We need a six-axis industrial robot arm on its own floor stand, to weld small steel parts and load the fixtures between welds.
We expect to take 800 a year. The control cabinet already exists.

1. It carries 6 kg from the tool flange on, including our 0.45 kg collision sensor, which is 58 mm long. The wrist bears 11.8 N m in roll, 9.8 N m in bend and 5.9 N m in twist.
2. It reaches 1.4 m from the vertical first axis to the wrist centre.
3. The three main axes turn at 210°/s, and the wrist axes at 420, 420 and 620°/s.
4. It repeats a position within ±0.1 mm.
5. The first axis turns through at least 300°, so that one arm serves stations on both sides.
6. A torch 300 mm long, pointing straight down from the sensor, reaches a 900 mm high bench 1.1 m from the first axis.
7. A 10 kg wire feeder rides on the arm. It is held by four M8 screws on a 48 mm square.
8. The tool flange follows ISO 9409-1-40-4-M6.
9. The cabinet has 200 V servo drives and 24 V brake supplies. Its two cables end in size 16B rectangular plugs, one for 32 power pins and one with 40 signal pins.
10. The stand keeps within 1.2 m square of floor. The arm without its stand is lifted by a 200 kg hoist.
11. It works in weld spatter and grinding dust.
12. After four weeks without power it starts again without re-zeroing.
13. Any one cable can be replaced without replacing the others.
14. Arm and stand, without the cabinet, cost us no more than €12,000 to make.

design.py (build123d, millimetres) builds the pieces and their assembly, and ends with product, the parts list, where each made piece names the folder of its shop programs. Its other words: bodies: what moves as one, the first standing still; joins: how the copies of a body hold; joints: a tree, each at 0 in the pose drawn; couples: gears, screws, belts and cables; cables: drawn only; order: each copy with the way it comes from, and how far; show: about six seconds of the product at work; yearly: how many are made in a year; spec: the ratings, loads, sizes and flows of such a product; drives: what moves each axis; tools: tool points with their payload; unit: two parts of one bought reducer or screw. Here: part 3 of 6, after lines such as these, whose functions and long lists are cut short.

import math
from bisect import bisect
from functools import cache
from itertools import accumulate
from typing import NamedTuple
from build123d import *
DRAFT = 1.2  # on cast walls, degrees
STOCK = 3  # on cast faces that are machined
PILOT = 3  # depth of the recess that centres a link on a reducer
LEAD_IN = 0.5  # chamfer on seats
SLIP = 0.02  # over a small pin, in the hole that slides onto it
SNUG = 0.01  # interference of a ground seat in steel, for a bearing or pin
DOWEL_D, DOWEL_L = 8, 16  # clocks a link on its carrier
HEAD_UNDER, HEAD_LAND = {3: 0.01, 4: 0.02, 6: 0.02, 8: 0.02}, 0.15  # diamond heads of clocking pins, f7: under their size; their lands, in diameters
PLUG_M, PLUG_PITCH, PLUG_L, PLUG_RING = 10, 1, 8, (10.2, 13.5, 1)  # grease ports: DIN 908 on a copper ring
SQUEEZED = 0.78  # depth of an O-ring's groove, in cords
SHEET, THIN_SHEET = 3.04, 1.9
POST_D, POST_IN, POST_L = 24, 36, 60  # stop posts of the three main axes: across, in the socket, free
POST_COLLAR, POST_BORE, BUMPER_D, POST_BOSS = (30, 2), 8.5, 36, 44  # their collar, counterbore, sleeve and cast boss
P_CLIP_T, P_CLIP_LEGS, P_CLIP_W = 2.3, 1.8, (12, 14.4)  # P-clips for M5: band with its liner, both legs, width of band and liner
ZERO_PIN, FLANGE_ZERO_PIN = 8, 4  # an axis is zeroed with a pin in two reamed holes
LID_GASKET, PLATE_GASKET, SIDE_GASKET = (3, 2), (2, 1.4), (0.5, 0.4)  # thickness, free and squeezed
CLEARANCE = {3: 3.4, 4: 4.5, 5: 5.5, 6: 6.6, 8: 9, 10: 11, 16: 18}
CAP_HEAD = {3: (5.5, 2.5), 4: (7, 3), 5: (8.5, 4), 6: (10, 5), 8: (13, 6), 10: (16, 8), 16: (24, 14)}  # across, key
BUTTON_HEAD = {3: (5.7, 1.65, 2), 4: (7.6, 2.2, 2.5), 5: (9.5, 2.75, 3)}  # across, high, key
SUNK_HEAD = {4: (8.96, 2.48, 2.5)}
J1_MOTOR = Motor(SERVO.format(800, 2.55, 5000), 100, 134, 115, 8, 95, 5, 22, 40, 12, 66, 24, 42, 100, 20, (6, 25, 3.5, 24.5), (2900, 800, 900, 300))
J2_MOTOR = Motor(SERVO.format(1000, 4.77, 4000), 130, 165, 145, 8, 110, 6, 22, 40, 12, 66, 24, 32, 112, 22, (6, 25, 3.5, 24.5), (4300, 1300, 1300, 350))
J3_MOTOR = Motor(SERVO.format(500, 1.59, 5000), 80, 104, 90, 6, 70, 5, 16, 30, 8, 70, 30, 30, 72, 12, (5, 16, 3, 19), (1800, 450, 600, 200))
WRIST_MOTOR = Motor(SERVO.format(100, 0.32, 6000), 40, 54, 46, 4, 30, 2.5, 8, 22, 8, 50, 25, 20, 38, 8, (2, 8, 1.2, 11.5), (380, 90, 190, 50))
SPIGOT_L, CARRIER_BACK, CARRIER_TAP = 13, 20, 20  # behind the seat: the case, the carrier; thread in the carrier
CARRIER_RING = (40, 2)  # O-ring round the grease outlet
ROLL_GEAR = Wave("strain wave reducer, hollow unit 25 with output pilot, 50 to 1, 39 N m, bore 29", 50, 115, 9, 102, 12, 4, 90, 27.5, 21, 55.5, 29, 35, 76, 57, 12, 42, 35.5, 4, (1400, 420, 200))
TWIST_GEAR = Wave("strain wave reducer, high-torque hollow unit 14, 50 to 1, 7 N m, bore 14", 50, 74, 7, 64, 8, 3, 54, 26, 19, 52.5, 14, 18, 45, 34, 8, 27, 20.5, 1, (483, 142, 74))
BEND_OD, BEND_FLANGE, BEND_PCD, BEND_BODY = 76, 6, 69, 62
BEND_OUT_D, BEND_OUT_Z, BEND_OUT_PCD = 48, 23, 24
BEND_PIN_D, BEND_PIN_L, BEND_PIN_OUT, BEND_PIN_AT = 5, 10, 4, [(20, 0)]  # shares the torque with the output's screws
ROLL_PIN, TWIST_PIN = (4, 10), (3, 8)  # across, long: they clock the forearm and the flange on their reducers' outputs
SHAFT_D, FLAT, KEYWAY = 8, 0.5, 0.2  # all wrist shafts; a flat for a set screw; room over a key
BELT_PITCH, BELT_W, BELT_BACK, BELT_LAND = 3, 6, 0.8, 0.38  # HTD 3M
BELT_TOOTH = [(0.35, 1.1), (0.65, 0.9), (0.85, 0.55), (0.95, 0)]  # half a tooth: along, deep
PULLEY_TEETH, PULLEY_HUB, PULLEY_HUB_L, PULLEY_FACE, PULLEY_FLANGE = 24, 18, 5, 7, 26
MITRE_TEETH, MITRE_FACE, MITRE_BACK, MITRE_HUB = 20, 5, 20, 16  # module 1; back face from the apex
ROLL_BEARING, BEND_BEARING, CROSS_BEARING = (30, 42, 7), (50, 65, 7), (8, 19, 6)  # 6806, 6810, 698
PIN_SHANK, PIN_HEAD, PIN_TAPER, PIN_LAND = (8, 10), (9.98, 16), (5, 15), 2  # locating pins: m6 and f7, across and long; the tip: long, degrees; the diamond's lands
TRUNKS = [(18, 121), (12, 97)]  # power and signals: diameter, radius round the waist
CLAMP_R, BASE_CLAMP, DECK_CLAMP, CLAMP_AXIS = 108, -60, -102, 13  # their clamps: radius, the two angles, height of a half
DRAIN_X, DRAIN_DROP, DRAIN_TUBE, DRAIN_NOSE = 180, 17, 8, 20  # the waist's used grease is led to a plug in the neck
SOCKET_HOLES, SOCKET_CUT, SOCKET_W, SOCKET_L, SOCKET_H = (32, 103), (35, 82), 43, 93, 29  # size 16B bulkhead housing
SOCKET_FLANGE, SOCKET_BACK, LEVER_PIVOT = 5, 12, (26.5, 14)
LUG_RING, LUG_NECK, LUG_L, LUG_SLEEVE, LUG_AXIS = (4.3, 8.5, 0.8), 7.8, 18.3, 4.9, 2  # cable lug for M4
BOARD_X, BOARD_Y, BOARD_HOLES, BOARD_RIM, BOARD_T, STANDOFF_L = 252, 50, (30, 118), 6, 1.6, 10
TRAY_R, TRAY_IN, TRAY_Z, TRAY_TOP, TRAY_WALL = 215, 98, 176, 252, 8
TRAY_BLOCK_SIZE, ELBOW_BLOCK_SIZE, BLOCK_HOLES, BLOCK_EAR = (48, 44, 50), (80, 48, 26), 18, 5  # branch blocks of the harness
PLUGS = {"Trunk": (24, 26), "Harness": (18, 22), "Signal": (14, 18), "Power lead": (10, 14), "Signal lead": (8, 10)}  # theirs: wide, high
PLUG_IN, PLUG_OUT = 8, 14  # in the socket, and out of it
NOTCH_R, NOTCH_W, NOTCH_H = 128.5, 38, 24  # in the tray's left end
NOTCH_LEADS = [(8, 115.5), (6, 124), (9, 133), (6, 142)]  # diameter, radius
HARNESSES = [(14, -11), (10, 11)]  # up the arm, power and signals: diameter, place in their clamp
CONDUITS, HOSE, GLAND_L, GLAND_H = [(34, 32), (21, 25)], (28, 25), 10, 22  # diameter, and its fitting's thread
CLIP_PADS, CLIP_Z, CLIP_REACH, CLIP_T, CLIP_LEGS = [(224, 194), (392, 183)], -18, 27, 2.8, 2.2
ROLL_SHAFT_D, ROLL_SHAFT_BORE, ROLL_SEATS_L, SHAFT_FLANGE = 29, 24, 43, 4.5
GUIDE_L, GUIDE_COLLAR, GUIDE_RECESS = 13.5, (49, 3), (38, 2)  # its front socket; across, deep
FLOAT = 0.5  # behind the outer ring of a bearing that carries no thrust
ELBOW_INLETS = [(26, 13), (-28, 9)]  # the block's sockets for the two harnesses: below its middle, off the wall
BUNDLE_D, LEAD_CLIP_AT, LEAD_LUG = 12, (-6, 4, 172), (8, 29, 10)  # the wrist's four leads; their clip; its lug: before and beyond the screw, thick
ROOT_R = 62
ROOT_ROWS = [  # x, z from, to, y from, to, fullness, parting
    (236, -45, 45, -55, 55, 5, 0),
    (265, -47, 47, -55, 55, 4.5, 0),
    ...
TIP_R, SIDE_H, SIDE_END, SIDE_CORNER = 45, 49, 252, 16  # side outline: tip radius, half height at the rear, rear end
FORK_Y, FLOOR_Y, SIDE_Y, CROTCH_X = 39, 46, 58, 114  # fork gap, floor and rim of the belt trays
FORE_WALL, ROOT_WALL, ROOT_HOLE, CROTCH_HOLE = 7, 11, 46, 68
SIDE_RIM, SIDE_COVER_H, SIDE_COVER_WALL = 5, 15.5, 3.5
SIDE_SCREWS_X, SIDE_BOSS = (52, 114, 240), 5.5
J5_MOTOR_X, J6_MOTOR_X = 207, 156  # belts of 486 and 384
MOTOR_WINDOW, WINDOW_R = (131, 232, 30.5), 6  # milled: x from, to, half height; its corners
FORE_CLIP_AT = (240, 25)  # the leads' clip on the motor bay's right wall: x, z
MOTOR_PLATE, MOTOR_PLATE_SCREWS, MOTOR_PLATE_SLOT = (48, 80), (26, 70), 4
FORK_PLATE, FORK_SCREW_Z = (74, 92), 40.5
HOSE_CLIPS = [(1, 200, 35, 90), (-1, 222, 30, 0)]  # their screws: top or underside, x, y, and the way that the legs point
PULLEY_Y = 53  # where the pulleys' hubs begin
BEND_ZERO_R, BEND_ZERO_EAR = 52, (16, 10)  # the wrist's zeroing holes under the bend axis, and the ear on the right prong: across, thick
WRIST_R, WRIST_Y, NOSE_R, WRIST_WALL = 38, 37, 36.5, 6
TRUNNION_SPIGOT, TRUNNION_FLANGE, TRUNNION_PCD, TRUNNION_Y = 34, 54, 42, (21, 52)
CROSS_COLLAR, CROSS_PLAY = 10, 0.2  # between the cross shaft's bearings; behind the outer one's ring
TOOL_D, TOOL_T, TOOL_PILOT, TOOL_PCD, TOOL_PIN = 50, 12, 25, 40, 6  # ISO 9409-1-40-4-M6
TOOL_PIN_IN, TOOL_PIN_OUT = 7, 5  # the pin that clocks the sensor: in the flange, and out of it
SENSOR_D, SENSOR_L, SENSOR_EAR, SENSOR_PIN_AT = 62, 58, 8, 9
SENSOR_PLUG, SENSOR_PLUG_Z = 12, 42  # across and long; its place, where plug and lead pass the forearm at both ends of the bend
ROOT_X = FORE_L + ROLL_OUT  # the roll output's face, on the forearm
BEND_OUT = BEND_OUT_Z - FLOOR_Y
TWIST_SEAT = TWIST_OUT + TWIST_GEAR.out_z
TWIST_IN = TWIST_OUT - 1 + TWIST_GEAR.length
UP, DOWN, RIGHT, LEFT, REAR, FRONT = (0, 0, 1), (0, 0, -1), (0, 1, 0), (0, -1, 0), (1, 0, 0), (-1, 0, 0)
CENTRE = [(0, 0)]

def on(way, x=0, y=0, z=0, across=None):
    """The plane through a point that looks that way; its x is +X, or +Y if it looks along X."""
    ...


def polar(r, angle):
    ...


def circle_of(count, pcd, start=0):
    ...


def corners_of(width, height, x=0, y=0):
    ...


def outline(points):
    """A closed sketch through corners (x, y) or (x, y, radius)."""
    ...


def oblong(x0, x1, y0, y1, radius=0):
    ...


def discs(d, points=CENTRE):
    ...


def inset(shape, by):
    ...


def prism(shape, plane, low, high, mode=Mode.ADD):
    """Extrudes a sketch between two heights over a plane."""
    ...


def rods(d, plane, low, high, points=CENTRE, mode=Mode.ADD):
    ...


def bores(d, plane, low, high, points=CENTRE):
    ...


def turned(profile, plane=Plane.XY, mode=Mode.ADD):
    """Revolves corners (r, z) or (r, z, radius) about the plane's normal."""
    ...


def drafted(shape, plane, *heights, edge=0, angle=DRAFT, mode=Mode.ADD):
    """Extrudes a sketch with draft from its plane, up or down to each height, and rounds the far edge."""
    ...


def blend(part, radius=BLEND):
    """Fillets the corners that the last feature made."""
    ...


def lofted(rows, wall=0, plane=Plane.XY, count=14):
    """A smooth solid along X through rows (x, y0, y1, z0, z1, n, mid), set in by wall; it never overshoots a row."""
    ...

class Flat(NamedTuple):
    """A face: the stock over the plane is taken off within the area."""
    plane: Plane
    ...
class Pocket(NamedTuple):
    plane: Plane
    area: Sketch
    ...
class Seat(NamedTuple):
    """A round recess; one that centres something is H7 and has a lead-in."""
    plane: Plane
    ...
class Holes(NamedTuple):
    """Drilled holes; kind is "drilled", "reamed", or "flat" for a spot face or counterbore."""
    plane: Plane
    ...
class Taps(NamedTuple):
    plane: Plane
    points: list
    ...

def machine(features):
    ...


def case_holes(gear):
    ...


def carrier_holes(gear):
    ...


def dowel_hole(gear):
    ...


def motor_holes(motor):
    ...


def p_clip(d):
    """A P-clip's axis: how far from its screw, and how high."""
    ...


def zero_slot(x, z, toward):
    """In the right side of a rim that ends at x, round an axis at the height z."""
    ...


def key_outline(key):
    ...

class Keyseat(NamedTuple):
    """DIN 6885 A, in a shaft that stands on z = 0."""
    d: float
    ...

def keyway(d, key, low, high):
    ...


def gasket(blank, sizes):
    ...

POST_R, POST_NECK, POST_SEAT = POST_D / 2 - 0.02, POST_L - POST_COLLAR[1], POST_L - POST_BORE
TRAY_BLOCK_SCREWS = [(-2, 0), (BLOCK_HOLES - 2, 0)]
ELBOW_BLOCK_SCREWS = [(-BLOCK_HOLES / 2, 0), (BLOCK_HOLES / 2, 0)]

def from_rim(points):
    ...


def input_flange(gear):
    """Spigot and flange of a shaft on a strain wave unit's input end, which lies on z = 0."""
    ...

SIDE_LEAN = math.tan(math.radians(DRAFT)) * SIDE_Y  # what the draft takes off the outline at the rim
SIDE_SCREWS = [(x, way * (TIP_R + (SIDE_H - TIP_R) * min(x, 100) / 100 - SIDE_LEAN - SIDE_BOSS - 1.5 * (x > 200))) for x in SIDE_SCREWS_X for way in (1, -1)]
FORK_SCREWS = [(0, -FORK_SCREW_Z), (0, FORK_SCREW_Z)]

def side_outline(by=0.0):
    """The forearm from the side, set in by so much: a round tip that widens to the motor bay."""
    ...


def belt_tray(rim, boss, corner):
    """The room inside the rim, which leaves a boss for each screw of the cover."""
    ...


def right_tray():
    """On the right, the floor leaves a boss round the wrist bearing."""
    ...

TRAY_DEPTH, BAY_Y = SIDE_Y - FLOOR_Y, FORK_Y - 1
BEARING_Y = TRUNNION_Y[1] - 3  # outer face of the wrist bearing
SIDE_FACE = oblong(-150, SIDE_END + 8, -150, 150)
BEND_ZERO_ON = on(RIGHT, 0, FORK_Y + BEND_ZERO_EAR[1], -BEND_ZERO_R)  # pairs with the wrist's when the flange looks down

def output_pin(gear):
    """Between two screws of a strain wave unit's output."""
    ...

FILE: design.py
def hose_clip_plane(side, x, y, legs):
    """On the forearm's drafted top or underside."""
    tilt, (u, v) = math.tan(math.radians(DRAFT)), polar(1, legs)
    return Plane(origin=(x, y, side * (SIDE_H - tilt * y)), x_dir=(u, v, -side * tilt * v), z_dir=(0, tilt, side))


def motor_window(by=0):
    """The wrist motors' plugs pass its milled edge with 2 to spare."""
    x0, x1, half = MOTOR_WINDOW
    return oblong(x0 + by, x1 - by, by - half, half - by, WINDOW_R)


FORE_CLIP_ON = on(LEFT, FORE_CLIP_AT[0], BAY_Y, FORE_CLIP_AT[1], DOWN)
FORE_CLIP_SCREW = FORE_CLIP_AT[0], FORE_CLIP_AT[1] - p_clip(BUNDLE_D)[0]
FORE_CUTS = {
    "Root face": Flat(on(REAR, ROOT_X + PILOT), discs(5 * ROOT_R)),
    "Roll output pilot": Seat(on(REAR, ROOT_X + PILOT), ROLL_GEAR.out_d, PILOT),
    "Cable hole": Seat(on(REAR, ROOT_X), ROOT_HOLE, ROOT_WALL + 3, False),
    "Seat of the tube guide": Seat(on(REAR, ROOT_X), *GUIDE_COLLAR, False),
    "Root screws": Holes(on(REAR, ROOT_X), circle_of(ROLL_GEAR.out_count, ROLL_GEAR.out_pcd), CLEARANCE[4], ROOT_WALL + 3),
    "Roll output pin": Holes(on(REAR, ROOT_X), from_rim([output_pin(ROLL_GEAR)]), ROLL_PIN[0], ROLL_PIN[1] / 2 + 0.5, "reamed"),
    "Root screw face": Flat(on(FRONT, ROOT_X - ROOT_WALL), discs(ROLL_GEAR.out_pcd + 10), 3),
    "Left rim": Flat(on(LEFT, y=-SIDE_Y), SIDE_FACE, 3.5),
    "Left belt tray": Pocket(on(LEFT, y=-SIDE_Y), belt_tray(SIDE_RIM, SIDE_BOSS, 4.1), TRAY_DEPTH),
    "Left motor window": Pocket(on(LEFT, y=-FLOOR_Y), motor_window(), FLOOR_Y - BAY_Y + 2),
    "Way to the lead clip": Holes(on(LEFT, y=-FLOOR_Y), [FORE_CLIP_SCREW], 10, FLOOR_Y - BAY_Y + 2),
    "J5 reducer seat": Seat(on(LEFT, y=-FLOOR_Y), BEND_BODY, FLOOR_Y - FORK_Y + 1),
    "J5 reducer screws": Taps(on(LEFT, y=-FLOOR_Y), circle_of(8, BEND_PCD), 3, FLOOR_Y - FORK_Y + 1),
    "J5 motor plate screws": Taps(on(LEFT, J5_MOTOR_X, -FLOOR_Y), corners_of(*MOTOR_PLATE_SCREWS), 4, 14),
    "Left cover screws": Taps(on(LEFT, y=-SIDE_Y), SIDE_SCREWS, 4, 11),
    "Right rim": Flat(on(RIGHT, y=SIDE_Y), SIDE_FACE, 3.5),
    "Right belt tray": Pocket(on(RIGHT, y=SIDE_Y), belt_tray(SIDE_RIM, SIDE_BOSS, 4.1), SIDE_Y - BEARING_Y - 1),
    "Right tray floor": Pocket(on(RIGHT, y=BEARING_Y + 1), right_tray(), BEARING_Y + 1 - FLOOR_Y),
    "Right motor window": Pocket(on(RIGHT, y=FLOOR_Y), motor_window(), FLOOR_Y - BAY_Y + 2),
    "Lead clip screw": Taps(on(RIGHT, y=FLOOR_Y), from_rim([FORE_CLIP_SCREW]), 5, FLOOR_Y - BAY_Y + 2),
    "Wrist bearing seat": Seat(on(RIGHT, y=BEARING_Y + 1), BEND_BEARING[1], BEND_BEARING[2] + 1 + FLOAT),  # H7: its outer ring floats
    "Wrist bearing shoulder": Seat(on(RIGHT, y=BEARING_Y - BEND_BEARING[2]), BEND_BEARING[1] - 2, 4, False),
    "J6 motor plate screws": Taps(on(RIGHT, J6_MOTOR_X, FLOOR_Y), corners_of(*MOTOR_PLATE_SCREWS), 4, 14),
    "Right cover screws": Taps(on(RIGHT, y=SIDE_Y), SIDE_SCREWS, 4, 11),
    "J4 zeroing slot": zero_slot(ROOT_X + PILOT, 0, REAR),
    "J5 zeroing hole": Holes(BEND_ZERO_ON, CENTRE, ZERO_PIN, BEND_ZERO_EAR[1] + 1, "reamed"),
    "Fork plate screws": Taps(on(FRONT, CROTCH_X), FORK_SCREWS, 4, 10),
    **{f"Hose clip screw {k}": Taps(hose_clip_plane(*clip), CENTRE, 6, 16) for k, clip in enumerate(HOSE_CLIPS, 1)},
}
ROWS_ON = on(RIGHT)  # the root's rows part on y = 0


@cache
def forearm_outside():
    face = ROOT_X + PILOT + STOCK
    with BuildPart() as forearm:
        drafted(side_outline(), on(RIGHT), SIDE_Y + STOCK, -SIDE_Y - STOCK)
        add(lofted(ROOT_ROWS, plane=ROWS_ON, count=10))
        blend(forearm)
        turned([(0, ROOT_ROWS[-1][0] - 4), (ROOT_R, ROOT_ROWS[-1][0] - 4, 2), (ROOT_R, face), (0, face)], on(REAR))
        blend(forearm)
        across, thick = BEND_ZERO_EAR
        drafted(oblong(-across / 2, across / 2, -across, across / 2, across / 2 - 1), BEND_ZERO_ON.offset(-thick), thick)
    return forearm.part


@cache
def forearm_rooms():
    """The fork's gap, the motor bay with its windows, the hollow root and the rough belt trays."""
    inner = SIDE_H - FORE_WALL - 2
    with BuildPart() as rooms:
        add(lofted(ROOT_ROWS, FORE_WALL, ROWS_ON, 10))
        prism(oblong(SIDE_END + 2, ROOT_X - ROOT_WALL - 2, -99, 99), Plane.XY, -99, 99, Mode.INTERSECT)
        prism(oblong(-BAY_Y, BAY_Y, -inner, inner, 12), on(REAR), CROTCH_X + FORE_WALL + 1, SIDE_END + 8)
        prism(oblong(-TIP_R - 6, CROTCH_X, -FORK_Y, FORK_Y, 2), Plane.XY, -SIDE_H - 6, SIDE_H + 6)
        rods(CROTCH_HOLE, on(REAR), CROTCH_X - 1, CROTCH_X + FORE_WALL + 2)
        rods(ROOT_HOLE - 5, on(REAR), ROOT_X - ROOT_WALL - 3, ROOT_X + 12)
        prism(motor_window(STOCK), on(RIGHT), -SIDE_Y - 8, SIDE_Y + 8)
        rods(BEND_BODY - 6, on(RIGHT), -SIDE_Y - 8, SIDE_Y + 8)
        prism(side_outline(15), on(LEFT), FLOOR_Y + 2, SIDE_Y + 8)
        prism(side_outline(15), on(RIGHT), BEARING_Y + 3, SIDE_Y + 8)
    return rooms.part


def make_forearm():
    with BuildPart() as forearm:
        add(forearm_outside())
        add(forearm_rooms(), mode=Mode.SUBTRACT)
        machine(FORE_CUTS)
    return forearm.part


SIDE_COVER_SEAT = 7  # under the screws' heads

SIDE_COVER_CUTS = {
    "Joint face": Flat(on(DOWN), SIDE_FACE),
    "Screws": Holes(on(DOWN), SIDE_SCREWS, CLEARANCE[4], SIDE_COVER_SEAT + 1),
    "Screw seats": Holes(on(UP, z=SIDE_COVER_H + 1), SIDE_SCREWS, 7.5, SIDE_COVER_H + 1 - SIDE_COVER_SEAT, "flat"),
}


@cache
def side_cover_outside():
    with BuildPart() as cover:
        drafted(side_outline(SIDE_LEAN - 0.1), on(UP, z=-2), SIDE_COVER_H + 2, edge=6, angle=2)
    return cover.part


@cache
def side_cover_rooms():
    with BuildPart() as room:
        prism(side_outline(SIDE_LEAN + SIDE_COVER_WALL + 0.5), Plane.XY, -7, SIDE_COVER_H - SIDE_COVER_WALL)
        fillet(room.faces().sort_by(Axis.Z)[-1].edges(), 2.5)
        bores(2 * SIDE_BOSS + 1, Plane.XY, -7, SIDE_COVER_H, SIDE_SCREWS)
    return room.part


def make_side_cover():
    with BuildPart() as cover:
        add(side_cover_outside())
        add(side_cover_rooms(), mode=Mode.SUBTRACT)
        machine(SIDE_COVER_CUTS)
    return cover.part


def side_gasket_blank():
    with BuildSketch() as blank:
        add(side_outline(SIDE_LEAN))
        add(belt_tray(SIDE_RIM, SIDE_BOSS, 4.1), mode=Mode.SUBTRACT)
        add(discs(CLEARANCE[4], SIDE_SCREWS), mode=Mode.SUBTRACT)
    return blank.sketch


def make_side_gasket():
    return gasket(side_gasket_blank(), SIDE_GASKET)


def motor_plate_blank():
    with BuildSketch() as blank:
        RectangleRounded(*MOTOR_PLATE, 3)
        Circle(WRIST_MOTOR.spigot / 2 + 0.1, mode=Mode.SUBTRACT)
        add(discs(CLEARANCE[4], motor_holes(WRIST_MOTOR)), mode=Mode.SUBTRACT)
        with Locations(*corners_of(*MOTOR_PLATE_SCREWS)):
            SlotCenterToCenter(MOTOR_PLATE_SLOT, CLEARANCE[4], mode=Mode.SUBTRACT)
    return blank.sketch


def make_motor_plate():
    """Slides in its slots to tension the belt."""
    with BuildPart() as plate:
        extrude(motor_plate_blank(), amount=SHEET)
    return plate.part


def fork_plate_blank():
    with BuildSketch() as blank:
        RectangleRounded(*FORK_PLATE, 6)
        add(discs(CLEARANCE[4], FORK_SCREWS), mode=Mode.SUBTRACT)
    return blank.sketch


def make_fork_plate():
    """Closes the window through which the root's screws are driven, on liquid gasket."""
    with BuildPart() as plate:
        extrude(fork_plate_blank(), amount=THIN_SHEET)
    return plate.part


# ================================================================ wrist
WRIST_FLOOR = BEND_OUT + WRIST_WALL
WRIST_FACE = oblong(-150, 150, -150, 150)
WRIST_CUTS = {
    "Left face": Flat(on(LEFT, y=-WRIST_Y), WRIST_FACE),
    "J5 reducer recess": Seat(on(LEFT, y=-WRIST_Y), BEND_BODY + 2, WRIST_Y + BEND_OUT - 1.5, False),
    "J5 output pilot": Seat(on(LEFT, y=BEND_OUT - 1.5), BEND_OUT_D, 1.5),
    "J5 output screws": Holes(on(LEFT, y=BEND_OUT), circle_of(6, BEND_OUT_PCD), CLEARANCE[4], WRIST_WALL + 3),
    "J5 output pin": Holes(on(LEFT, y=BEND_OUT), BEND_PIN_AT, BEND_PIN_D, BEND_PIN_OUT + 0.5, "reamed"),
    "Right face": Flat(on(RIGHT, y=WRIST_Y), WRIST_FACE),
    "Trunnion seat": Seat(on(RIGHT, y=WRIST_Y), TRUNNION_SPIGOT, WRIST_Y - WRIST_FLOOR),
    "Trunnion screws": Taps(on(RIGHT, y=WRIST_Y), circle_of(4, TRUNNION_PCD, 45), 3, 12),
    "J5 zeroing hole": Holes(on(RIGHT, 0, NOSE_R, -BEND_ZERO_R), CENTRE, ZERO_PIN, 4.5, "reamed"),
    "Nose face": Flat(on(DOWN, z=TWIST_SEAT), WRIST_FACE),
    "J6 reducer seat": Seat(on(DOWN, z=TWIST_SEAT), TWIST_GEAR.body, TWIST_GEAR.depth + 1),
    "Mitre gear passage": Seat(on(DOWN, z=TWIST_SEAT + TWIST_GEAR.depth + 1), TWIST_GEAR.in_d + 3, 36, False),
    "J6 reducer screws": Taps(on(DOWN, z=TWIST_SEAT), circle_of(TWIST_GEAR.count, TWIST_GEAR.pcd), TWIST_GEAR.screw, 10),
}


@cache
def wrist_outside():
    with BuildPart() as wrist:
        rods(2 * WRIST_R, on(RIGHT), -WRIST_Y - 2, WRIST_Y + 2)
        rods(2 * NOSE_R, Plane.XY, TWIST_SEAT - 2, 0)
        blend(wrist)
    return wrist.part


@cache
def wrist_rooms():
    with BuildPart() as rooms:
        rods(BEND_BODY - 2, on(LEFT), 4 - BEND_OUT, WRIST_Y + 7)
        rods(TRUNNION_SPIGOT - 4, on(RIGHT), WRIST_FLOOR + 2, WRIST_Y + 7)
        rods(TWIST_GEAR.body - 4, Plane.XY, TWIST_SEAT - 7, TWIST_SEAT + TWIST_GEAR.depth - 1)
        rods(TWIST_GEAR.in_d - 1, Plane.XY, TWIST_SEAT, 0)
    return rooms.part


def make_wrist_body():
    with BuildPart() as wrist:
        add(wrist_outside())
        add(wrist_rooms(), mode=Mode.SUBTRACT)
        machine(WRIST_CUTS)
    return wrist.part


def trunnion_profiles():
    """Outside, the inner bearing's seat and the outer one's, along the bend axis from the wrist centre."""
    (y0, y1), c, seat, wide = TRUNNION_Y, LEAD_IN, CROSS_BEARING[1] / 2, CROSS_BEARING[2]
    spigot, journal, flange, waist = TRUNNION_SPIGOT / 2 - 0.05, (BEND_BEARING[0] + SNUG) / 2, TRUNNION_FLANGE / 2, CROSS_BEARING[1] / 2 - 1.5
    outside = [(spigot - c, y0), (spigot, y0 + c), (spigot, WRIST_Y), (journal - c, WRIST_Y), (journal, WRIST_Y + c), (journal, BEARING_Y), (flange, BEARING_Y), (flange, y1)]
    inner, outer = y0 + wide, y1 - wide - CROSS_PLAY
    return outside, [(seat + c, y0), (seat, y0 + c), (seat, inner), (waist, inner)], [(seat + c, y1), (seat, y1 - c), (seat, outer), (waist, outer)]


TRUNNION_CUTS = {"Screws": Holes(on(UP, z=TRUNNION_Y[1]), circle_of(4, TRUNNION_PCD, 45), CLEARANCE[3], TRUNNION_Y[1] - WRIST_Y + 0.5)}


def make_trunnion():
    """The wrist's right journal. The cross shaft's bearings slide into it (H6), and it shuts the mitre gears' room, which is packed with grease.
    Its spigot has 0.1 of play: the wrist bearing centres it before its screws are tightened."""
    outside, inner, outer = trunnion_profiles()
    with BuildPart() as trunnion:
        turned(outside + outer + inner[::-1])
        machine(TRUNNION_CUTS)
    return trunnion.part


MITRE_NOSE = 9  # where the shafts end, from the mitre gears' apex
MITRE_SCREW = MITRE_BACK - 3.5
CROSS_END = PULLEY_Y + PULLEY_HUB_L + PULLEY_FACE + 2
CROSS_JOURNAL = SHAFT_D / 2 + 0.003  # k5
CROSS_SHOULDERS = (TRUNNION_Y[0] + CROSS_BEARING[2], TRUNNION_Y[1] - CROSS_BEARING[2])
CROSS_SHAFT = [
    (CROSS_JOURNAL - LEAD_IN, MITRE_NOSE), (CROSS_JOURNAL, MITRE_NOSE + LEAD_IN), (CROSS_JOURNAL, CROSS_SHOULDERS[0]), (CROSS_COLLAR / 2, CROSS_SHOULDERS[0]),
    (CROSS_COLLAR / 2, CROSS_SHOULDERS[1]), (CROSS_JOURNAL, CROSS_SHOULDERS[1]), (CROSS_JOURNAL, CROSS_END - LEAD_IN), (CROSS_JOURNAL - LEAD_IN, CROSS_END),
]


def wrist_keyseat(middle):
    """Every pulley and mitre gear of the wrist is keyed like those on the motors, and has its set screw on the key."""
    return Keyseat(SHAFT_D, (*WRIST_MOTOR.key[:3], middle))


MITRE_KEY, PULLEY_KEY = MITRE_SCREW - 1, FLOOR_Y + WRIST_MOTOR.key[3]  # their middles, from the apex and from the wrist centre
CROSS_SHAFT_CUTS = {"Keyseat for the mitre gear": wrist_keyseat(MITRE_KEY), "Keyseat for the pulley": wrist_keyseat(PULLEY_KEY)}


def make_cross_shaft():
    with BuildPart() as shaft:
        turned([(0, MITRE_NOSE), *CROSS_SHAFT, (0, CROSS_END)])
        machine(CROSS_SHAFT_CUTS)
    return shaft.part


TWIST_COLLAR, TWIST_END = -TWIST_IN - MITRE_BACK, -TWIST_IN - MITRE_NOSE
TWIST_SHAFT = [*input_flange(TWIST_GEAR), (6, SHAFT_FLANGE), (6, TWIST_COLLAR), (SHAFT_D / 2, TWIST_COLLAR), (SHAFT_D / 2, TWIST_END - LEAD_IN), (SHAFT_D / 2 - LEAD_IN, TWIST_END)]
TWIST_SHAFT_CUTS = {
    "Flange screws": Holes(on(DOWN), circle_of(6, TWIST_GEAR.in_pcd), CLEARANCE[3], SHAFT_FLANGE + 0.5),
    "Keyseat for the mitre gear": wrist_keyseat(-TWIST_IN - MITRE_KEY),
}


def make_twist_shaft():
    with BuildPart() as shaft:
        turned([(0, -3), *TWIST_SHAFT, (0, TWIST_END)])
        machine(TWIST_SHAFT_CUTS)
    return shaft.part


TOOL_SPIGOT, TOOL_BORE, TOOL_SEAT = TWIST_GEAR.shaft + 4.98, TWIST_GEAR.shaft + 1, 6
TOOL_OUTSIDE = [(TOOL_SPIGOT / 2, -0.9), (TOOL_SPIGOT / 2, 0), (TOOL_D / 2, 0), (TOOL_D / 2, TOOL_T - LEAD_IN), (TOOL_D / 2 - LEAD_IN, TOOL_T)]
TOOL_INSIDE = [(TOOL_PILOT / 2 + LEAD_IN, TOOL_T), (TOOL_PILOT / 2, TOOL_T - LEAD_IN), (TOOL_PILOT / 2, TOOL_T - 6), (TOOL_BORE / 2, TOOL_T - 6), (TOOL_BORE / 2, -0.9)]
TOOL_SCREWS = circle_of(TWIST_GEAR.out_count, TWIST_GEAR.out_pcd, 22.5)
TOOL_CUTS = {
    "Output screw seats": Holes(on(UP, z=TOOL_T), TOOL_SCREWS, 6, TOOL_T - TOOL_SEAT, "flat"),
    "Output screws": Holes(on(UP, z=TOOL_SEAT), TOOL_SCREWS, CLEARANCE[3], TOOL_SEAT + 1),
    "Tool screws": Taps(on(UP, z=TOOL_T), circle_of(4, TOOL_PCD, 45), 6, TOOL_T + 2),
    "Tool pin": Holes(on(UP, z=TOOL_T), [(TOOL_PCD / 2, 0)], TOOL_PIN, TOOL_PIN_IN, "reamed"),
    "Output pin": Holes(on(UP, z=TOOL_T), [(-TWIST_GEAR.out_pcd / 2, 0)], TWIST_PIN[0] + SLIP, TOOL_T + 1, "reamed"),
    "J6 zeroing hole": Holes(on(LEFT, 0, -TOOL_D / 2, TOOL_T / 2), CENTRE, FLANGE_ZERO_PIN, 5, "reamed"),  # one gauge with two pins enters this and the wrist's
}


def make_tool_flange():
    """ISO 9409-1-40-4-M6."""
    with BuildPart() as flange:
        turned(TOOL_OUTSIDE + TOOL_INSIDE)
        machine(TOOL_CUTS)
    return flange.part


# ================================================================ bought: fasteners and small parts
def socket(key, top, depth):
    with BuildSketch() as hexagon:
        RegularPolygon(key / 2, 6, major_radius=False)
    prism(hexagon.sketch, Plane.XY, top - depth, top, Mode.SUBTRACT)


def shank(m, length):
    tip = min(0.12 * m, 0.6)
    return [(0, -length), (m / 2 - tip, -length), (m / 2, tip - length), (m / 2, 0)]


def hexagon_body(flats, low, high):
    r, edge = flats / math.sqrt(3), flats / 16
    with BuildSketch() as hexagon:
        RegularPolygon(r, 6)
    with BuildPart() as body:
        prism(hexagon.sketch, Plane.XY, low, high)
        turned([(0, low), (flats / 2 - 0.1, low), (r + 0.1, low + edge), (r + 0.1, high - edge), (flats / 2 - 0.1, high), (0, high)], mode=Mode.INTERSECT)
    return body.part


@cache
def make_screw(standard, m, length):
    with BuildPart() as screw:
        if standard == "ISO4762":
            across, key = CAP_HEAD[m]
            turned([*shank(m, length), (across / 2, 0), (across / 2, 0.9 * m), (0.45 * across, m), (0, m)])
            socket(key, m, 0.55 * m)
        elif standard == "ISO7380":
            across, high, key = BUTTON_HEAD[m]
            turned([*shank(m, length), (across / 2, 0), (across / 2, 0.15 * high), (0.41 * across, 0.62 * high, 0.3 * across), (0.2 * across, high), (0, high)])
            socket(key, high, 0.6 * high)
        elif standard == "ISO10642":
            across, high, key = SUNK_HEAD[m]
            turned([*shank(m, length)[:-1], (m / 2, -high), (across / 2, 0), (0, 0)])
            socket(key, 0, 0.7 * high)
        elif standard == "ISO4017":
            turned([*shank(m, length), (0, 0)])
            add(hexagon_body(1.5 * m, 0, 0.625 * m))
        else:  # ISO 4026
            turned([*shank(m, length), (0, 0)])
            socket(m / 2, 0, m / 2)
    return screw.part


def make_nut(m):
    with BuildPart() as nut:
        add(hexagon_body(1.5 * m, 0, 14.8))
        bores(m, Plane.XY, 0, m)
    return nut.part


def make_lock_nut():
    """ISO 10511 M4."""
    with BuildPart() as nut:
        add(hexagon_body(7, 0, 3.2))
        turned([(0, 3.2), (3.3, 3.2), (3.3, 4.5), (2.8, 5), (0, 5)])
        bores(4, Plane.XY, 0, 5)
    return nut.part


EARTH_STUD_L = 16


def make_earth_stud():
    """Its head is pressed flush into the plate's outer face, which is z = 0."""
    with BuildPart() as stud:
        turned([(0, 0), *((r, -z) for r, z in shank(4, EARTH_STUD_L)[::-1])])
    return stud.part


def make_earth_lug():
    bore, outside, thick = LUG_RING
    with BuildPart() as lug:
        rods(outside, Plane.XY, 0, thick)
        prism(oblong(0, LUG_NECK + 1, -1.7, 1.7), Plane.XY, 0, thick)
        rods(LUG_SLEEVE, on(REAR, z=LUG_AXIS), LUG_NECK, LUG_L)
        bores(bore, Plane.XY, 0, thick)
    return lug.part


def make_ring(bore, outside, thickness):
    with BuildPart() as ring:
        turned(corners_of((outside - bore) / 2, thickness, (outside + bore) / 4, thickness / 2))
    return ring.part


def make_dowel(d, length):
    with BuildPart() as pin:
        rods(d, Plane.XY, 0, length)
        chamfer(pin.edges().filter_by(GeomType.CIRCLE), d / 10)
    return pin.part


def make_locating_pin(shank_size=PIN_SHANK, head_size=PIN_HEAD, taper=PIN_TAPER):
    """Its head begins at z = 0."""
    (shank_d, deep), (head, high), (tip, angle) = shank_size, head_size, taper
    with BuildPart() as pin:
        turned([*shank(shank_d, deep), (head / 2, 0), (head / 2, high - tip), (head / 2 - tip * math.tan(math.radians(angle)), high), (0, high)])
    return pin.part


def make_diamond_pin(shank_size=PIN_SHANK, head_size=PIN_HEAD, taper=PIN_TAPER, lands=PIN_LAND):
    """Relieved along x, toward the round pin, so that it only sets the base's turn: the two pitches may differ by 0.04 or more."""
    r, land = head_size[0] / 2, lands / 2
    waist = land + r * math.tan(math.radians(30))
    with BuildPart() as pin:
        add(make_locating_pin(shank_size, head_size, taper))
        for side in (1, -1):
            prism(outline([(side * x, y) for x, y in ((land, r), (waist, 0), (land, -r), (r + 1, -r), (r + 1, r))]), Plane.XY, 0, head_size[1], Mode.SUBTRACT)
    return pin.part


def make_clocking_pin(d, deep, high, over=0):
    """A diamond pin, pressed in with its relieved sides toward and away from the pilot or round pin that centres the piece, so that it only sets the turn.
    The distance between the two may differ by 0.05 from piece to piece. Its shank is so much over d."""
    return make_diamond_pin((d + over, deep), (d - HEAD_UNDER[d], high), (d / 4, PIN_TAPER[1]), HEAD_LAND * d)


def make_o_ring(bore, cord):
    with BuildPart() as ring:
        Torus((bore + cord) / 2, cord / 2)
    return ring.part


def make_grease_plug():
    with BuildPart() as plug:
        turned([*shank(PLUG_M, PLUG_L), (7, 0), (7, 2.5), (6.5, 3), (0, 3)])
        socket(5, 3, 5)
    return plug.part


def make_deck_plug():
    """DIN 906; it seals in its thread and lies flush."""
    with BuildPart() as plug:
        turned([*shank(PLUG_M, PLUG_L), (0, 0)])
        socket(5, 0, 4)
    return plug.part


def make_standoff():
    with BuildPart() as standoff:
        add(hexagon_body(5.5, 0, STANDOFF_L), rotation=(0, 0, 30))
        bores(3, Plane.XY, 0, STANDOFF_L)
    return standoff.part


def raceway(bore, outside, width, play=0):
    """The inner ring's outside, with the groove that the balls run in."""
    r, deep = (bore + 0.32 * (outside - bore)) / 2 + play, 0.06 * (outside - bore)
    return [(r, 0.25 * width), (r - deep, 0.4 * width), (r - deep, 0.6 * width), (r, 0.75 * width)]


def make_bearing_inner(bore, outside, width):
    track = raceway(bore, outside, width)
    with BuildPart() as ring:
        turned([(bore / 2, width), (bore / 2, 0), (track[0][0], 0), *track, (track[0][0], width)])
    return ring.part


def make_bearing_outer(bore, outside, width):
    """With its balls, and its cage or seals."""
    balls, r1, r2 = raceway(bore, outside, width, 0.05), (outside - 0.3 * (outside - bore)) / 2, outside / 2
    r0 = balls[0][0]
    with BuildPart() as ring:
        turned([(r0, 0.4), (r1, 0.4), (r1, 0), (r2 - 0.3, 0), (r2, 0.3), (r2, width - 0.3), (r2 - 0.3, width), (r1, width), (r1, width - 0.4), (r0, width - 0.4), *balls[::-1]])
    return ring.part


def make_bumper():
    """The sleeve of a stop post."""
    return make_ring(POST_D, BUMPER_D, POST_NECK)


def make_shaft_seal(shaft, seat, wide):
    """Form A of DIN 3760; its open side is up."""
    r, outside = shaft / 2, seat / 2 + 0.05
    with BuildPart() as seal:
        lip = [(r + 2.5, 1.6), (r + 2.5, wide - 1), (r + 0.6, wide - 1), (r - 0.2, wide - 2.2), (r + 1, 1.6), (r + 1, 0)]
        turned([(outside - LEAD_IN, 0), (outside, 1), (outside, wide), (outside - 1.8, wide), (outside - 1.8, 1.6), *lip])
    return seal.part


def make_grease_fitting():
    """Push-in fitting with a taper thread; the tube enters along z."""
    with BuildPart() as fitting:
        turned([*shank(PLUG_M, PLUG_L), (6.5, 0), (6.5, DRAIN_NOSE, 1), (0, DRAIN_NOSE)])
        add(hexagon_body(14, 0, 7))
        bores(6, Plane.XY, -PLUG_L, DRAIN_NOSE)
        bores(DRAIN_TUBE, Plane.XY, 4, DRAIN_NOSE)
    return fitting.part


def make_grease_elbow():
    """The same with a swivel; the tube enters along x."""
    with BuildPart() as elbow:
        turned([*shank(PLUG_M, PLUG_L), (6, 0), (6, DRAIN_DROP + 6.5, 3), (0, DRAIN_DROP + 6.5)])
        add(hexagon_body(12.5, 0, 7))
        rods(11.5, on(REAR, z=DRAIN_DROP), 0, DRAIN_NOSE)
        bores(6, Plane.XY, -PLUG_L, DRAIN_DROP + 3.5)
        bores(DRAIN_TUBE, on(REAR, z=DRAIN_DROP), 0, DRAIN_NOSE)
    return elbow.part


def make_conduit_clip(d):
    r, t, end = d / 2, CLIP_T, CLIP_REACH + 7.5
    with BuildSketch() as band:
        with Locations((0, r + t)):
            Circle(r + t)
        add(oblong(0, end, 0, CLIP_LEGS))
        with Locations((0, r + t)):
            Circle(r, mode=Mode.SUBTRACT)
    with BuildPart() as clip:
        prism(band.sketch, on(LEFT), -7.5, 7.5)
        bores(6.4, Plane.XY, 0, CLIP_LEGS, [(CLIP_REACH, 0)])
    return clip.part


def make_p_clip(d):
    """Its screw draws the rubber liner tight round the cable, which runs along y."""
    (reach, high), (band, liner) = p_clip(d), P_CLIP_W
    with BuildPart() as clip:
        rods(2 * high, on(LEFT, z=high), -liner / 2, liner / 2)
        prism(outline([(1, -band / 2), (reach + band / 2, -band / 2, 4.8), (reach + band / 2, band / 2, 4.8), (1, band / 2)]), Plane.XY, 0, P_CLIP_LEGS)
        bores(d, on(LEFT, z=high), -liner / 2, liner / 2)
        bores(5.3, Plane.XY, 0, P_CLIP_LEGS, [(reach, 0)])
    return clip.part


def make_conduit_fitting(d, m):
    with BuildPart() as fitting:
        turned([*shank(m, GLAND_L), (d / 2, 0), (d / 2, 7), (d / 2 + 3, 7), (d / 2 + 3, GLAND_H, 2), (0, GLAND_H)])
        add(hexagon_body(max(d, m) + 4, 0, 7))
        bores(0.8 * m, Plane.XY, -GLAND_L, GLAND_H)
        bores(d, Plane.XY, 9, GLAND_H)
    return fitting.part


def plug_outline(kind):
    """One bevelled corner keys it. The arm's two plugs pass the bores of their conduit fittings."""
    w, h = (side / 2 for side in PLUGS[kind])
    r = 2 * w / 3
    return outline([(w, -h, r), (w, h - r), (w - r, h), (-w, h, r), (-w, -h, r)])


def make_harness_plug(kind):
    """It latches in its socket, whose mouth is z = 0."""
    with BuildPart() as plug:
        prism(plug_outline(kind), Plane.XY, -PLUG_IN, PLUG_OUT)
        chamfer(plug.faces().sort_by(Axis.Z)[0].edges(), LEAD_IN)
    return plug.part


LEADS = ("Power lead", "Signal lead")
TRAY_END, ELBOW_END = TRAY_BLOCK_SIZE[1] / 2, ELBOW_BLOCK_SIZE[1] / 2
TRAY_SOCKETS = {  # what each socket of a branch block takes, and its mouth
    "power in": ("Trunk", on(LEFT, 9, -TRAY_END, 15)), "signals in": ("Signal", on(LEFT, -14, -TRAY_END, 15)),
    "power out": ("Harness", on(RIGHT, -10, TRAY_END, CLAMP_AXIS + 1)), "signals out": ("Signal", on(RIGHT, 14, TRAY_END, CLAMP_AXIS + 1)),
    **{f"J{k // 2 + 1} {LEADS[k % 2]}": (LEADS[k % 2], on(LEFT, 11 * k - 16, -TRAY_END, 40)) for k in range(4)},
}
ELBOW_SOCKETS = {
    "power in": ("Harness", on(LEFT, ELBOW_INLETS[0][0], -ELBOW_END, ELBOW_INLETS[0][1])),
    "signals in": ("Signal", on(LEFT, ELBOW_INLETS[1][0], -ELBOW_END, ELBOW_INLETS[1][1], UP)),
    **{name: (LEADS[name.endswith("Signal lead")], on(UP, x, y, ELBOW_BLOCK_SIZE[2])) for name, x, y in (
        ("J3 Power lead", 32, -8), ("J3 Signal lead", 32, 8), ("Tool Signal lead", 20, 14), ("J4 Power lead", -20, -15), ("J4 Signal lead", -20, 15),
        ("J5 Power lead", -33, 1), ("J5 Signal lead", -33, 15), ("J6 Power lead", -20, 1), ("J6 Signal lead", -33, -13),
    )},
}


def branch_block(size, screws, sockets):
    """It comes wired and sealed; every cable of the harness is made up aside and plugged in."""
    width, length, high = size
    with BuildPart() as block:
        prism(oblong(-width / 2, width / 2, -length / 2, length / 2, 2), Plane.XY, 0, high)
        bores(CLEARANCE[4], Plane.XY, 0, BLOCK_EAR, screws)
        bores(CAP_HEAD[4][0] + 1, Plane.XY, BLOCK_EAR, high, screws)
        for kind, mouth in sockets.values():
            prism(plug_outline(kind), mouth, -PLUG_IN, 0, Mode.SUBTRACT)
    return block.part


def make_branch_block():
    return branch_block(TRAY_BLOCK_SIZE, TRAY_BLOCK_SCREWS, TRAY_SOCKETS)


def make_elbow_branch_block():
    return branch_block(ELBOW_BLOCK_SIZE, ELBOW_BLOCK_SCREWS, ELBOW_SOCKETS)


def clamp_half(cables):
    """Half a twin clamp with one screw between its cables, each a diameter and a place."""
    with BuildPart() as half:
        prism(oblong(min(x - d / 2 for d, x in cables) - 3, max(x + d / 2 for d, x in cables) + 3, -9, 9, 2), Plane.XY, 0, CLAMP_AXIS)
        bores(CLEARANCE[5], Plane.XY, 0, CLAMP_AXIS)
        for d, x in cables:
            bores(d, on(LEFT), -9, 9, [(x, CLAMP_AXIS)])
    return half.part


def make_trunk_clamp():
    return clamp_half([(d, r - CLAMP_R) for d, r in TRUNKS])


def make_harness_clamp():
    return clamp_half(HARNESSES)


def make_lead_grommet():
    """Slit rubber block in the tray's notch; the lid shuts it round the leads."""
    with BuildPart() as grommet:
        prism(oblong(-NOTCH_W / 2, NOTCH_W / 2, -1, TRAY_WALL + 3), Plane.XY, -NOTCH_H, 0)
        for y in (-1, TRAY_WALL + 1):
            prism(oblong(-NOTCH_W / 2 - 1, NOTCH_W / 2 + 1, y, y + 2), Plane.XY, -NOTCH_H - 2, 0)
        for d, r in NOTCH_LEADS:
            bores(d, on(LEFT), -TRAY_WALL - 3, 1, [(r - NOTCH_R, -NOTCH_H / 2)])
    return grommet.part


SOCKET_EARS = oblong(-12, 12, 2 - SOCKET_L / 2, SOCKET_L / 2 - 2)  # the insert comes screwed into its housing by four M3, for which these ears stand


def make_socket_housing():
    with BuildPart() as housing:
        prism(oblong(-SOCKET_W / 2, SOCKET_W / 2, -SOCKET_HOLES[1] / 2 - 5, SOCKET_HOLES[1] / 2 + 5, 4), Plane.XY, 0, SOCKET_FLANGE)
        prism(oblong(-SOCKET_W / 2, SOCKET_W / 2, -SOCKET_L / 2, SOCKET_L / 2, 6), Plane.XY, 0, SOCKET_H)
        prism(inset(oblong(-SOCKET_W / 2, SOCKET_W / 2, -SOCKET_L / 2, SOCKET_L / 2), 4.5), Plane.XY, 0, SOCKET_H, Mode.SUBTRACT)
        prism(SOCKET_EARS, Plane.XY, SOCKET_FLANGE, SOCKET_FLANGE + 3, Mode.SUBTRACT)
        bores(CLEARANCE[4], Plane.XY, 0, SOCKET_FLANGE, corners_of(*SOCKET_HOLES))
        for side in (REAR, FRONT):
            rods(5, on(side, z=LEVER_PIVOT[1]), SOCKET_W / 2 - 1, SOCKET_W / 2 + 3, [(-LEVER_PIVOT[0], 0), (LEVER_PIVOT[0], 0)])
    return housing.part


def insert_body():
    w, l = SOCKET_W / 2 - 4.5, SOCKET_L / 2 - 4.5
    prism(oblong(-w, w, -l, l), Plane.XY, SOCKET_FLANGE, SOCKET_H - 12)
    prism(SOCKET_EARS, Plane.XY, SOCKET_FLANGE, SOCKET_FLANGE + 3)
    prism(oblong(2 - w, w - 2, 6 - l, l - 6, 2), Plane.XY, -SOCKET_BACK, SOCKET_H + 3)
    return w, l


def make_socket_insert():
    """For motors and brakes: 32 pins."""
    with BuildPart() as insert:
        w, l = insert_body()
        prism(oblong(4 - w, w - 4, 8 - l, l - 8, 1), Plane.XY, SOCKET_H - 9, SOCKET_H + 3, Mode.SUBTRACT)
        prism(oblong(-2, 2, l - 9, l - 6), Plane.XY, SOCKET_H - 9, SOCKET_H + 3)  # keys the plug
        rods(2.5, Plane.XY, SOCKET_H - 9, SOCKET_H, [(x, 7.5 * k) for x in (-9, -3, 3, 9) for k in range(-4, 4)])
    return insert.part


def make_signal_insert():
    """For the encoders: 40 female contacts, so that neither of the cabinet's plugs enters the other's socket."""
    with BuildPart() as insert:
        w, l = insert_body()
        prism(oblong(-2, 2, 6 - l, 9 - l), Plane.XY, SOCKET_H - 9, SOCKET_H + 3, Mode.SUBTRACT)  # keys the plug
        bores(2, Plane.XY, SOCKET_H - 9, SOCKET_H + 3, [(x, 6 * k + 3) for x in (-9, -3, 3, 9) for k in range(-5, 5)])
    return insert.part


def make_socket_lever():
    w, pivot, end = SOCKET_W / 2, LEVER_PIVOT[0], SOCKET_HOLES[1] / 2 + 12
    with BuildPart() as lever:
        prism(outline([(pivot - 6, 8, 4), (pivot + 12, 8, 4), (end, SOCKET_H - 3), (end, SOCKET_H + 5, 3), (end - 9, SOCKET_H + 5, 3), (pivot - 6, 20, 4)]), on(REAR), -w - 2, w + 2)
        prism(oblong(-w, w, 0, end - 6), Plane.XY, 0, 2 * SOCKET_H, Mode.SUBTRACT)
        bores(5, on(REAR), -w - 2, w + 2, [LEVER_PIVOT])
    return lever.part


SENSOR_TAPS = Taps(on(UP, z=SENSOR_L), circle_of(4, TOOL_PCD), 6, 10)
SENSOR_SOCKET = on(LEFT, 0, -SENSOR_D / 2, SENSOR_PLUG_Z)


def make_shock_sensor():
    """Carries the tool on a pilot, a pin and four M6, and opens the stop circuit when it is knocked."""
    r, nose = SENSOR_D / 2, TOOL_D / 2
    with BuildPart() as sensor:
        turned([(0, -5), (TOOL_PILOT / 2 - 0.5, -5), (TOOL_PILOT / 2 - 0.01, -4.5), (TOOL_PILOT / 2 - 0.01, 0), (r, 0, 2), (r, SENSOR_L - 9, 2), (nose, SENSOR_L - 7, 1), (nose, SENSOR_L, 0.5), (0, SENSOR_L)])
        bores(CLEARANCE[6], Plane.XY, 0, SENSOR_EAR, TOOL_CUTS["Tool screws"].points)
        bores(11, Plane.XY, SENSOR_EAR, SENSOR_L, TOOL_CUTS["Tool screws"].points)
        bores(TOOL_PIN, Plane.XY, 0, 5.5, TOOL_CUTS["Tool pin"].points)
        tapped(SENSOR_TAPS)
        bores(TOOL_PIN, Plane.XY, SENSOR_L - 7, SENSOR_L, [(SENSOR_PIN_AT, 0)])
        bores(SENSOR_PLUG - 3, SENSOR_SOCKET, -PLUG_IN, 0)
    return sensor.part


def make_sensor_plug():
    """A keyed round plug with a ring nut, which grips its lead."""
    with BuildPart() as plug:
        turned([(0, -PLUG_IN), (SENSOR_PLUG / 2 - 1.5, -PLUG_IN), (SENSOR_PLUG / 2 - 1.5, 0), (SENSOR_PLUG / 2, 0), (SENSOR_PLUG / 2, SENSOR_PLUG, 2), (0, SENSOR_PLUG)])
    return plug.part


# ================================================================ bought: motors
RUNNING = 0.04  # radial play inside bought units


def tapped(taps):
    bores(taps.m, taps.plane, -taps.depth, 0, taps.points)


def motor_length(motor):
    return motor.plate + motor.stator_l + motor.brake_l + motor.cap_l


def motor_section(motor):
    """The square frame, with its corners notched for the screws' heads and key."""
    notch = motor.pcd / math.sqrt(8) - CAP_HEAD[motor.screw][0] / 2 - 0.8
    with BuildSketch() as frame:
        Rectangle(motor.square, motor.square)
        with Locations(*corners_of(motor.square + 2 * notch, motor.square + 2 * notch)):
            RectangleRounded(motor.square, motor.square, motor.screw * 0.9, mode=Mode.SUBTRACT)
    return frame.sketch


def shaft_taps(motor):
    return Taps(on(UP, z=motor.shaft_l), CENTRE, motor.key[0], 2.5 * motor.key[0])


MAIN_MOTORS = (J1_MOTOR, J2_MOTOR, J3_MOTOR)
WRIST_MOTOR_TAPS = Taps(on(UP), motor_holes(WRIST_MOTOR), WRIST_MOTOR.screw, WRIST_MOTOR.plate)


def motor_keyseat(motor):
    return Keyseat(motor.shaft, motor.key)


def plug_outlet(motor):
    """Where the lead leaves a motor's plug: across, and its height."""
    across = max(0.56 * motor.socket, 6.4)
    return across, 0.9 * motor.socket - across / 2


def make_stator(motor):
    back, half = -motor.plate - motor.stator_l, motor.square / 2
    with BuildPart() as stator:
        prism(oblong(-half, half, -half, half), Plane.XY, -motor.plate, 0)
        rods(motor.corners, Plane.XY, -motor.plate, 0, mode=Mode.INTERSECT)
        turned([(0, 0), (motor.spigot / 2 - 0.01, 0), (motor.spigot / 2 - 0.01, motor.spigot_l - LEAD_IN), (motor.spigot / 2 - LEAD_IN, motor.spigot_l), (0, motor.spigot_l)])
        prism(motor_section(motor), Plane.XY, back, -motor.plate)
        rods(1.1 * motor.socket, on(REAR, z=-motor.plate - motor.stator_l / 3), half - 4, half + 0.5)
        if motor in MAIN_MOTORS:  # cooling grooves
            bores(motor.square / 18, Plane.XY, back + 4, -motor.plate - 4, [p for u in (0.3, 0.46) for p in corners_of(motor.square, u * motor.square) + corners_of(u * motor.square, motor.square)])
        bores(motor.screw if motor == WRIST_MOTOR else CLEARANCE[motor.screw], Plane.XY, -motor.plate, 0, motor_holes(motor))
        bores(motor.shaft + 2 * RUNNING, Plane.XY, back, motor.spigot_l)
        bores(half + 1, Plane.XY, back, -motor.plate)
    return stator.part


def make_rotor(motor):
    back, r, drum = -motor.plate - motor.stator_l, motor.shaft / 2, motor.square / 4
    tail, disc = back - motor.brake_l, back - motor.brake_l / 2
    with BuildPart() as rotor:
        turned([(0, motor.shaft_l), (r - LEAD_IN, motor.shaft_l), (r, motor.shaft_l - LEAD_IN), (r, -motor.plate - 0.1), (drum, -motor.plate - 0.1), (drum, back + 0.1), (r, back + 0.1), (r, tail - 6), (0, tail - 6)])
        rods(0.7 * motor.square, Plane.XY, disc - 1.5, disc + 1.5)  # brake disc
        rods(0.6 * motor.cap_d, Plane.XY, tail - 6, tail - 5)  # encoder disc
        motor_keyseat(motor).cut()
        if motor in MAIN_MOTORS:
            tapped(shaft_taps(motor))
    return rotor.part


def make_brake(motor):
    back = -motor.plate - motor.stator_l
    disc = back - motor.brake_l / 2
    with BuildPart() as brake:
        prism(motor_section(motor), Plane.XY, back - motor.brake_l, back)
        bores(motor.shaft + 2 * RUNNING, Plane.XY, back - motor.brake_l, back)
        bores(0.7 * motor.square + 1, Plane.XY, disc - 1.7, disc + 1.7)
    return brake.part


def make_encoder(motor):
    end, r = -motor_length(motor), motor.cap_d / 2
    with BuildPart() as cap:
        turned([(0, end), (r, end, r / 7), (r, end + motor.cap_l), (0.62 * r, end + motor.cap_l), (0.62 * r, end + motor.cap_l - 8), (0, end + motor.cap_l - 8)])
        rods(1.1 * motor.socket, on(REAR, z=end + motor.cap_l / 2), r - 4, motor.square / 2 + 0.5)
    return cap.part


def make_motor_plug(motor, stem=0):
    """A keyed elbow plug on its socket; the lead leaves along x."""
    size, (outlet, high) = motor.socket, plug_outlet(motor)
    with BuildPart() as plug:
        turned([(0, 0), (0.55 * size, 0), (0.55 * size, 0.3 * size + stem / 2), (0.48 * size, 0.3 * size + stem / 2), (0.48 * size, size + stem, size / 16), (0, size + stem)])
        rods(outlet, on(REAR, z=high + stem), 0, size)
    return plug.part


def make_key(motor):
    """DIN 6885 A."""
    with BuildPart() as key:
        extrude(key_outline(motor.key), amount=motor.key[0])
    return key.part


# ================================================================ bought: reducers; their teeth are not drawn
def carrier_taps(gear):
    return Taps(on(UP, z=gear.out_z), carrier_holes(gear), gear.out_screw, CARRIER_TAP)


def ring_groove(ring, plane):
    bore, cord = ring
    turned(corners_of(1.35 * cord, SQUEEZED * cord, bore / 2 + 0.6 * cord, -SQUEEZED * cord / 2), plane, Mode.SUBTRACT)

def make_cycloid_case(gear):
    spigot, bore, top = gear.spigot / 2 - 0.01, gear.out_d / 2 + RUNNING, gear.out_z - 7
    with BuildPart() as case:
        turned([(bore, -SPIGOT_L), (spigot - LEAD_IN, -SPIGOT_L), (spigot, LEAD_IN - SPIGOT_L), (spigot, 0), (gear.od / 2, 0), (gear.od / 2, gear.flange, 1), (spigot, gear.flange), (spigot, top, 1), (bore, top)])
        bores(gear.out_d + 9, Plane.XY, -0.1, gear.flange + 0.1)  # ring of pins, between the two bearings
        bores(CLEARANCE[gear.screw], Plane.XY, 0, gear.flange, case_holes(gear))
        ring_groove(gear.ring, on(DOWN))
    return case.part


def make_cycloid_carrier(gear, motor):
    r = gear.out_d / 2 - 0.01
    with BuildPart() as carrier:
        turned([(0, -CARRIER_BACK), (r, -CARRIER_BACK, 1), (r, gear.out_z - LEAD_IN), (r - LEAD_IN, gear.out_z), (0, gear.out_z)])
        rods(gear.out_d + 8, Plane.XY, 0, gear.flange)  # the two lobed discs
        bores(motor.shaft + 14, Plane.XY, -CARRIER_BACK, -CARRIER_BACK + 8)
        bores(motor.shaft, Plane.XY, -CARRIER_BACK, gear.out_z)
        tapped(carrier_taps(gear))
        bores(DOWEL_D - SNUG, Plane.XY, gear.out_z - DOWEL_L / 2, gear.out_z, dowel_hole(gear))
        ring_groove(CARRIER_RING, on(UP, z=gear.out_z))
    return carrier.part


INPUT_GRIP = 12  # under the head of the input gear's screw


def make_input_gear(gear, motor):
    """Keyed to the motor's shaft and drawn onto its end; z = 0 is the motor's face."""
    r, low, end, width = motor.shaft / 2, 8, gear.motor_z + gear.out_z - 8, motor.key[0]
    with BuildPart() as pinion:
        turned([(r + LEAD_IN, low), (r + 6, low), (r + 6, motor.shaft_l + 6), (r - 1, motor.shaft_l + 6), (r - 1, end - 1), (r - 2, end), (0, end), (0, motor.shaft_l), (r, motor.shaft_l), (r, low + LEAD_IN)])
        keyway(motor.shaft, motor.key, low, motor.shaft_l)
        bores(CLEARANCE[width], Plane.XY, motor.shaft_l, end)
        bores(CAP_HEAD[width][0] + 1, Plane.XY, motor.shaft_l + INPUT_GRIP, end)
    return pinion.part


def wave_output_taps(gear):
    return Taps(on(UP, z=gear.out_z), circle_of(gear.out_count, gear.out_pcd), gear.screw, 1.5 * gear.screw)


def wave_input_taps(gear):
    return Taps(on(DOWN, z=gear.out_z + 1 - gear.length), circle_of(6, gear.in_pcd), 3, 4.5)


def make_wave_housing(gear):
    with BuildPart() as housing:
        rods(gear.body, Plane.XY, -gear.depth, gear.out_z - gear.proud)
        chamfer(housing.edges().filter_by(GeomType.CIRCLE), 0.8)
        rods(gear.od, Plane.XY, 0, gear.flange)
        bores(gear.screw + 0.5, Plane.XY, 0, gear.flange, circle_of(gear.count, gear.pcd))
        bores(gear.out_d + 0.9, Plane.XY, 2, gear.out_z)
        bores(gear.shaft + 0.9, Plane.XY, -gear.depth, gear.out_z)
    return housing.part


def make_wave_output(gear, pin):
    with BuildPart() as output:
        rods(gear.out_d, Plane.XY, 2.3, gear.out_z)
        chamfer(output.edges().filter_by(GeomType.CIRCLE), LEAD_IN)
        tapped(wave_output_taps(gear))
        bores(pin[0] - SNUG, Plane.XY, gear.out_z - pin[1] / 2, gear.out_z, [output_pin(gear)])
        bores(gear.shaft + 5, Plane.XY, gear.out_z - 1, gear.out_z)
        bores(gear.shaft + 0.9, Plane.XY, 0, gear.out_z)
    return output.part


def make_wave_input(gear):
    low = gear.out_z + 1 - gear.length
    with BuildPart() as shaft:
        rods(gear.shaft, Plane.XY, low, gear.out_z + 1)
        rods(gear.in_d, Plane.XY, low, -gear.depth - 0.4)
        tapped(wave_input_taps(gear))
        bores(gear.bore, Plane.XY, low, gear.out_z + 1)
    return shaft.part


BEND_TAPS = Taps(on(UP, z=BEND_OUT_Z), circle_of(6, BEND_OUT_PCD), 4, 8)
BEND_KEYSEAT = wrist_keyseat(FLOOR_Y - PULLEY_KEY)


def make_bend_housing():
    r, top = BEND_BODY / 2 - 0.01, BEND_OUT_Z - 2.5
    with BuildPart() as housing:
        turned([(0, -BEND_FLANGE), (BEND_OD / 2, -BEND_FLANGE), (BEND_OD / 2, 0), (r, 0), (r, top - LEAD_IN), (r - LEAD_IN, top), (0, top)])
        bores(CLEARANCE[3], Plane.XY, -BEND_FLANGE, 0, circle_of(8, BEND_PCD))
        bores(SHAFT_D + 2 * RUNNING, Plane.XY, -BEND_FLANGE, 0)
        bores(BEND_OUT_D + 2 * RUNNING, Plane.XY, 0, top)
        bores(BEND_OUT_D + 7, Plane.XY, 11.9, 18.1)  # crossed rollers
    return housing.part


def make_bend_output():
    r = BEND_OUT_D / 2 - 0.01
    with BuildPart() as output:
        turned([(r - 3, 1), (r, 1), (r, BEND_OUT_Z - LEAD_IN), (r - LEAD_IN, BEND_OUT_Z), (0, BEND_OUT_Z), (0, 10), (r - 3, 10)])
        rods(BEND_OUT_D + 6, Plane.XY, 12, 18)
        tapped(BEND_TAPS)
        bores(BEND_PIN_D - SNUG, Plane.XY, BEND_OUT_Z + BEND_PIN_OUT - BEND_PIN_L, BEND_OUT_Z, BEND_PIN_AT)
    return output.part


def make_bend_input():
    """The wave generator on its shaft."""
    with BuildPart() as shaft:
        rods(SHAFT_D, Plane.XY, -WRIST_MOTOR.shaft_l, 0.1)
        rods(BEND_OUT_D - 7, Plane.XY, 0.1, 9.9)
        BEND_KEYSEAT.cut()
    return shaft.part


# ================================================================ bought: belts and mitre gears
PULLEY_R = PULLEY_TEETH * BELT_PITCH / (2 * math.pi)
PULLEY_TAPS = Taps(on(REAR, PULLEY_HUB / 2, 0, PULLEY_HUB_L / 2), CENTRE, 3, (PULLEY_HUB - SHAFT_D) / 2 + 0.5)
MITRE_TAPS = Taps(on(REAR, MITRE_HUB / 2, 0, MITRE_SCREW), CENTRE, 3, (MITRE_HUB - SHAFT_D) / 2 + 0.5)


def make_pulley():
    low, high = PULLEY_HUB_L + 1, PULLEY_HUB_L + 1 + PULLEY_FACE
    with BuildSketch() as wheel:
        Circle(PULLEY_R - BELT_LAND)
        with PolarLocations(PULLEY_R - BELT_LAND, PULLEY_TEETH, 180 / PULLEY_TEETH):
            RectangleRounded(2.56, 2, 0.88, mode=Mode.SUBTRACT)
    with BuildPart() as pulley:
        rods(PULLEY_HUB, Plane.XY, 0, low)
        rods(PULLEY_FLANGE, Plane.XY, low - 1, low)
        prism(wheel.sketch, Plane.XY, low, high)
        rods(PULLEY_FLANGE, Plane.XY, high, high + 1)
        bores(SHAFT_D, Plane.XY, 0, high + 1)
        keyway(SHAFT_D, WRIST_MOTOR.key, 0, high + 1)
        tapped(PULLEY_TAPS)
    return pulley.part


def belt_length(centres):
    return 2 * centres + PULLEY_TEETH * BELT_PITCH


def make_belt(centres):
    """Round pulleys at the origin and at x = centres."""
    half = belt_length(centres) / 2

    def point(s, out):
        way, s = (1, s) if s < half else (-1, s - half)
        turn = max(s - centres, 0) / PULLEY_R
        x, y = min(s, centres) - centres / 2 + (PULLEY_R + out) * math.sin(turn), (PULLEY_R + out) * math.cos(turn)
        return centres / 2 + way * x, way * y

    tooth = [(-u, deep) for u, deep in BELT_TOOTH[::-1]] + BELT_TOOTH
    inside = [point((k + 0.5) * BELT_PITCH + u, -BELT_LAND - deep) for k in range(belt_length(centres) // BELT_PITCH) for u, deep in tooth]
    with BuildSketch() as loop:
        with Locations((centres / 2, 0)):
            SlotCenterToCenter(centres, 2 * (PULLEY_R + BELT_BACK))
    with BuildPart() as belt:
        extrude(Face(loop.wire(), [Wire.make_polygon(inside)]), amount=BELT_W, dir=UP)
    return belt.part
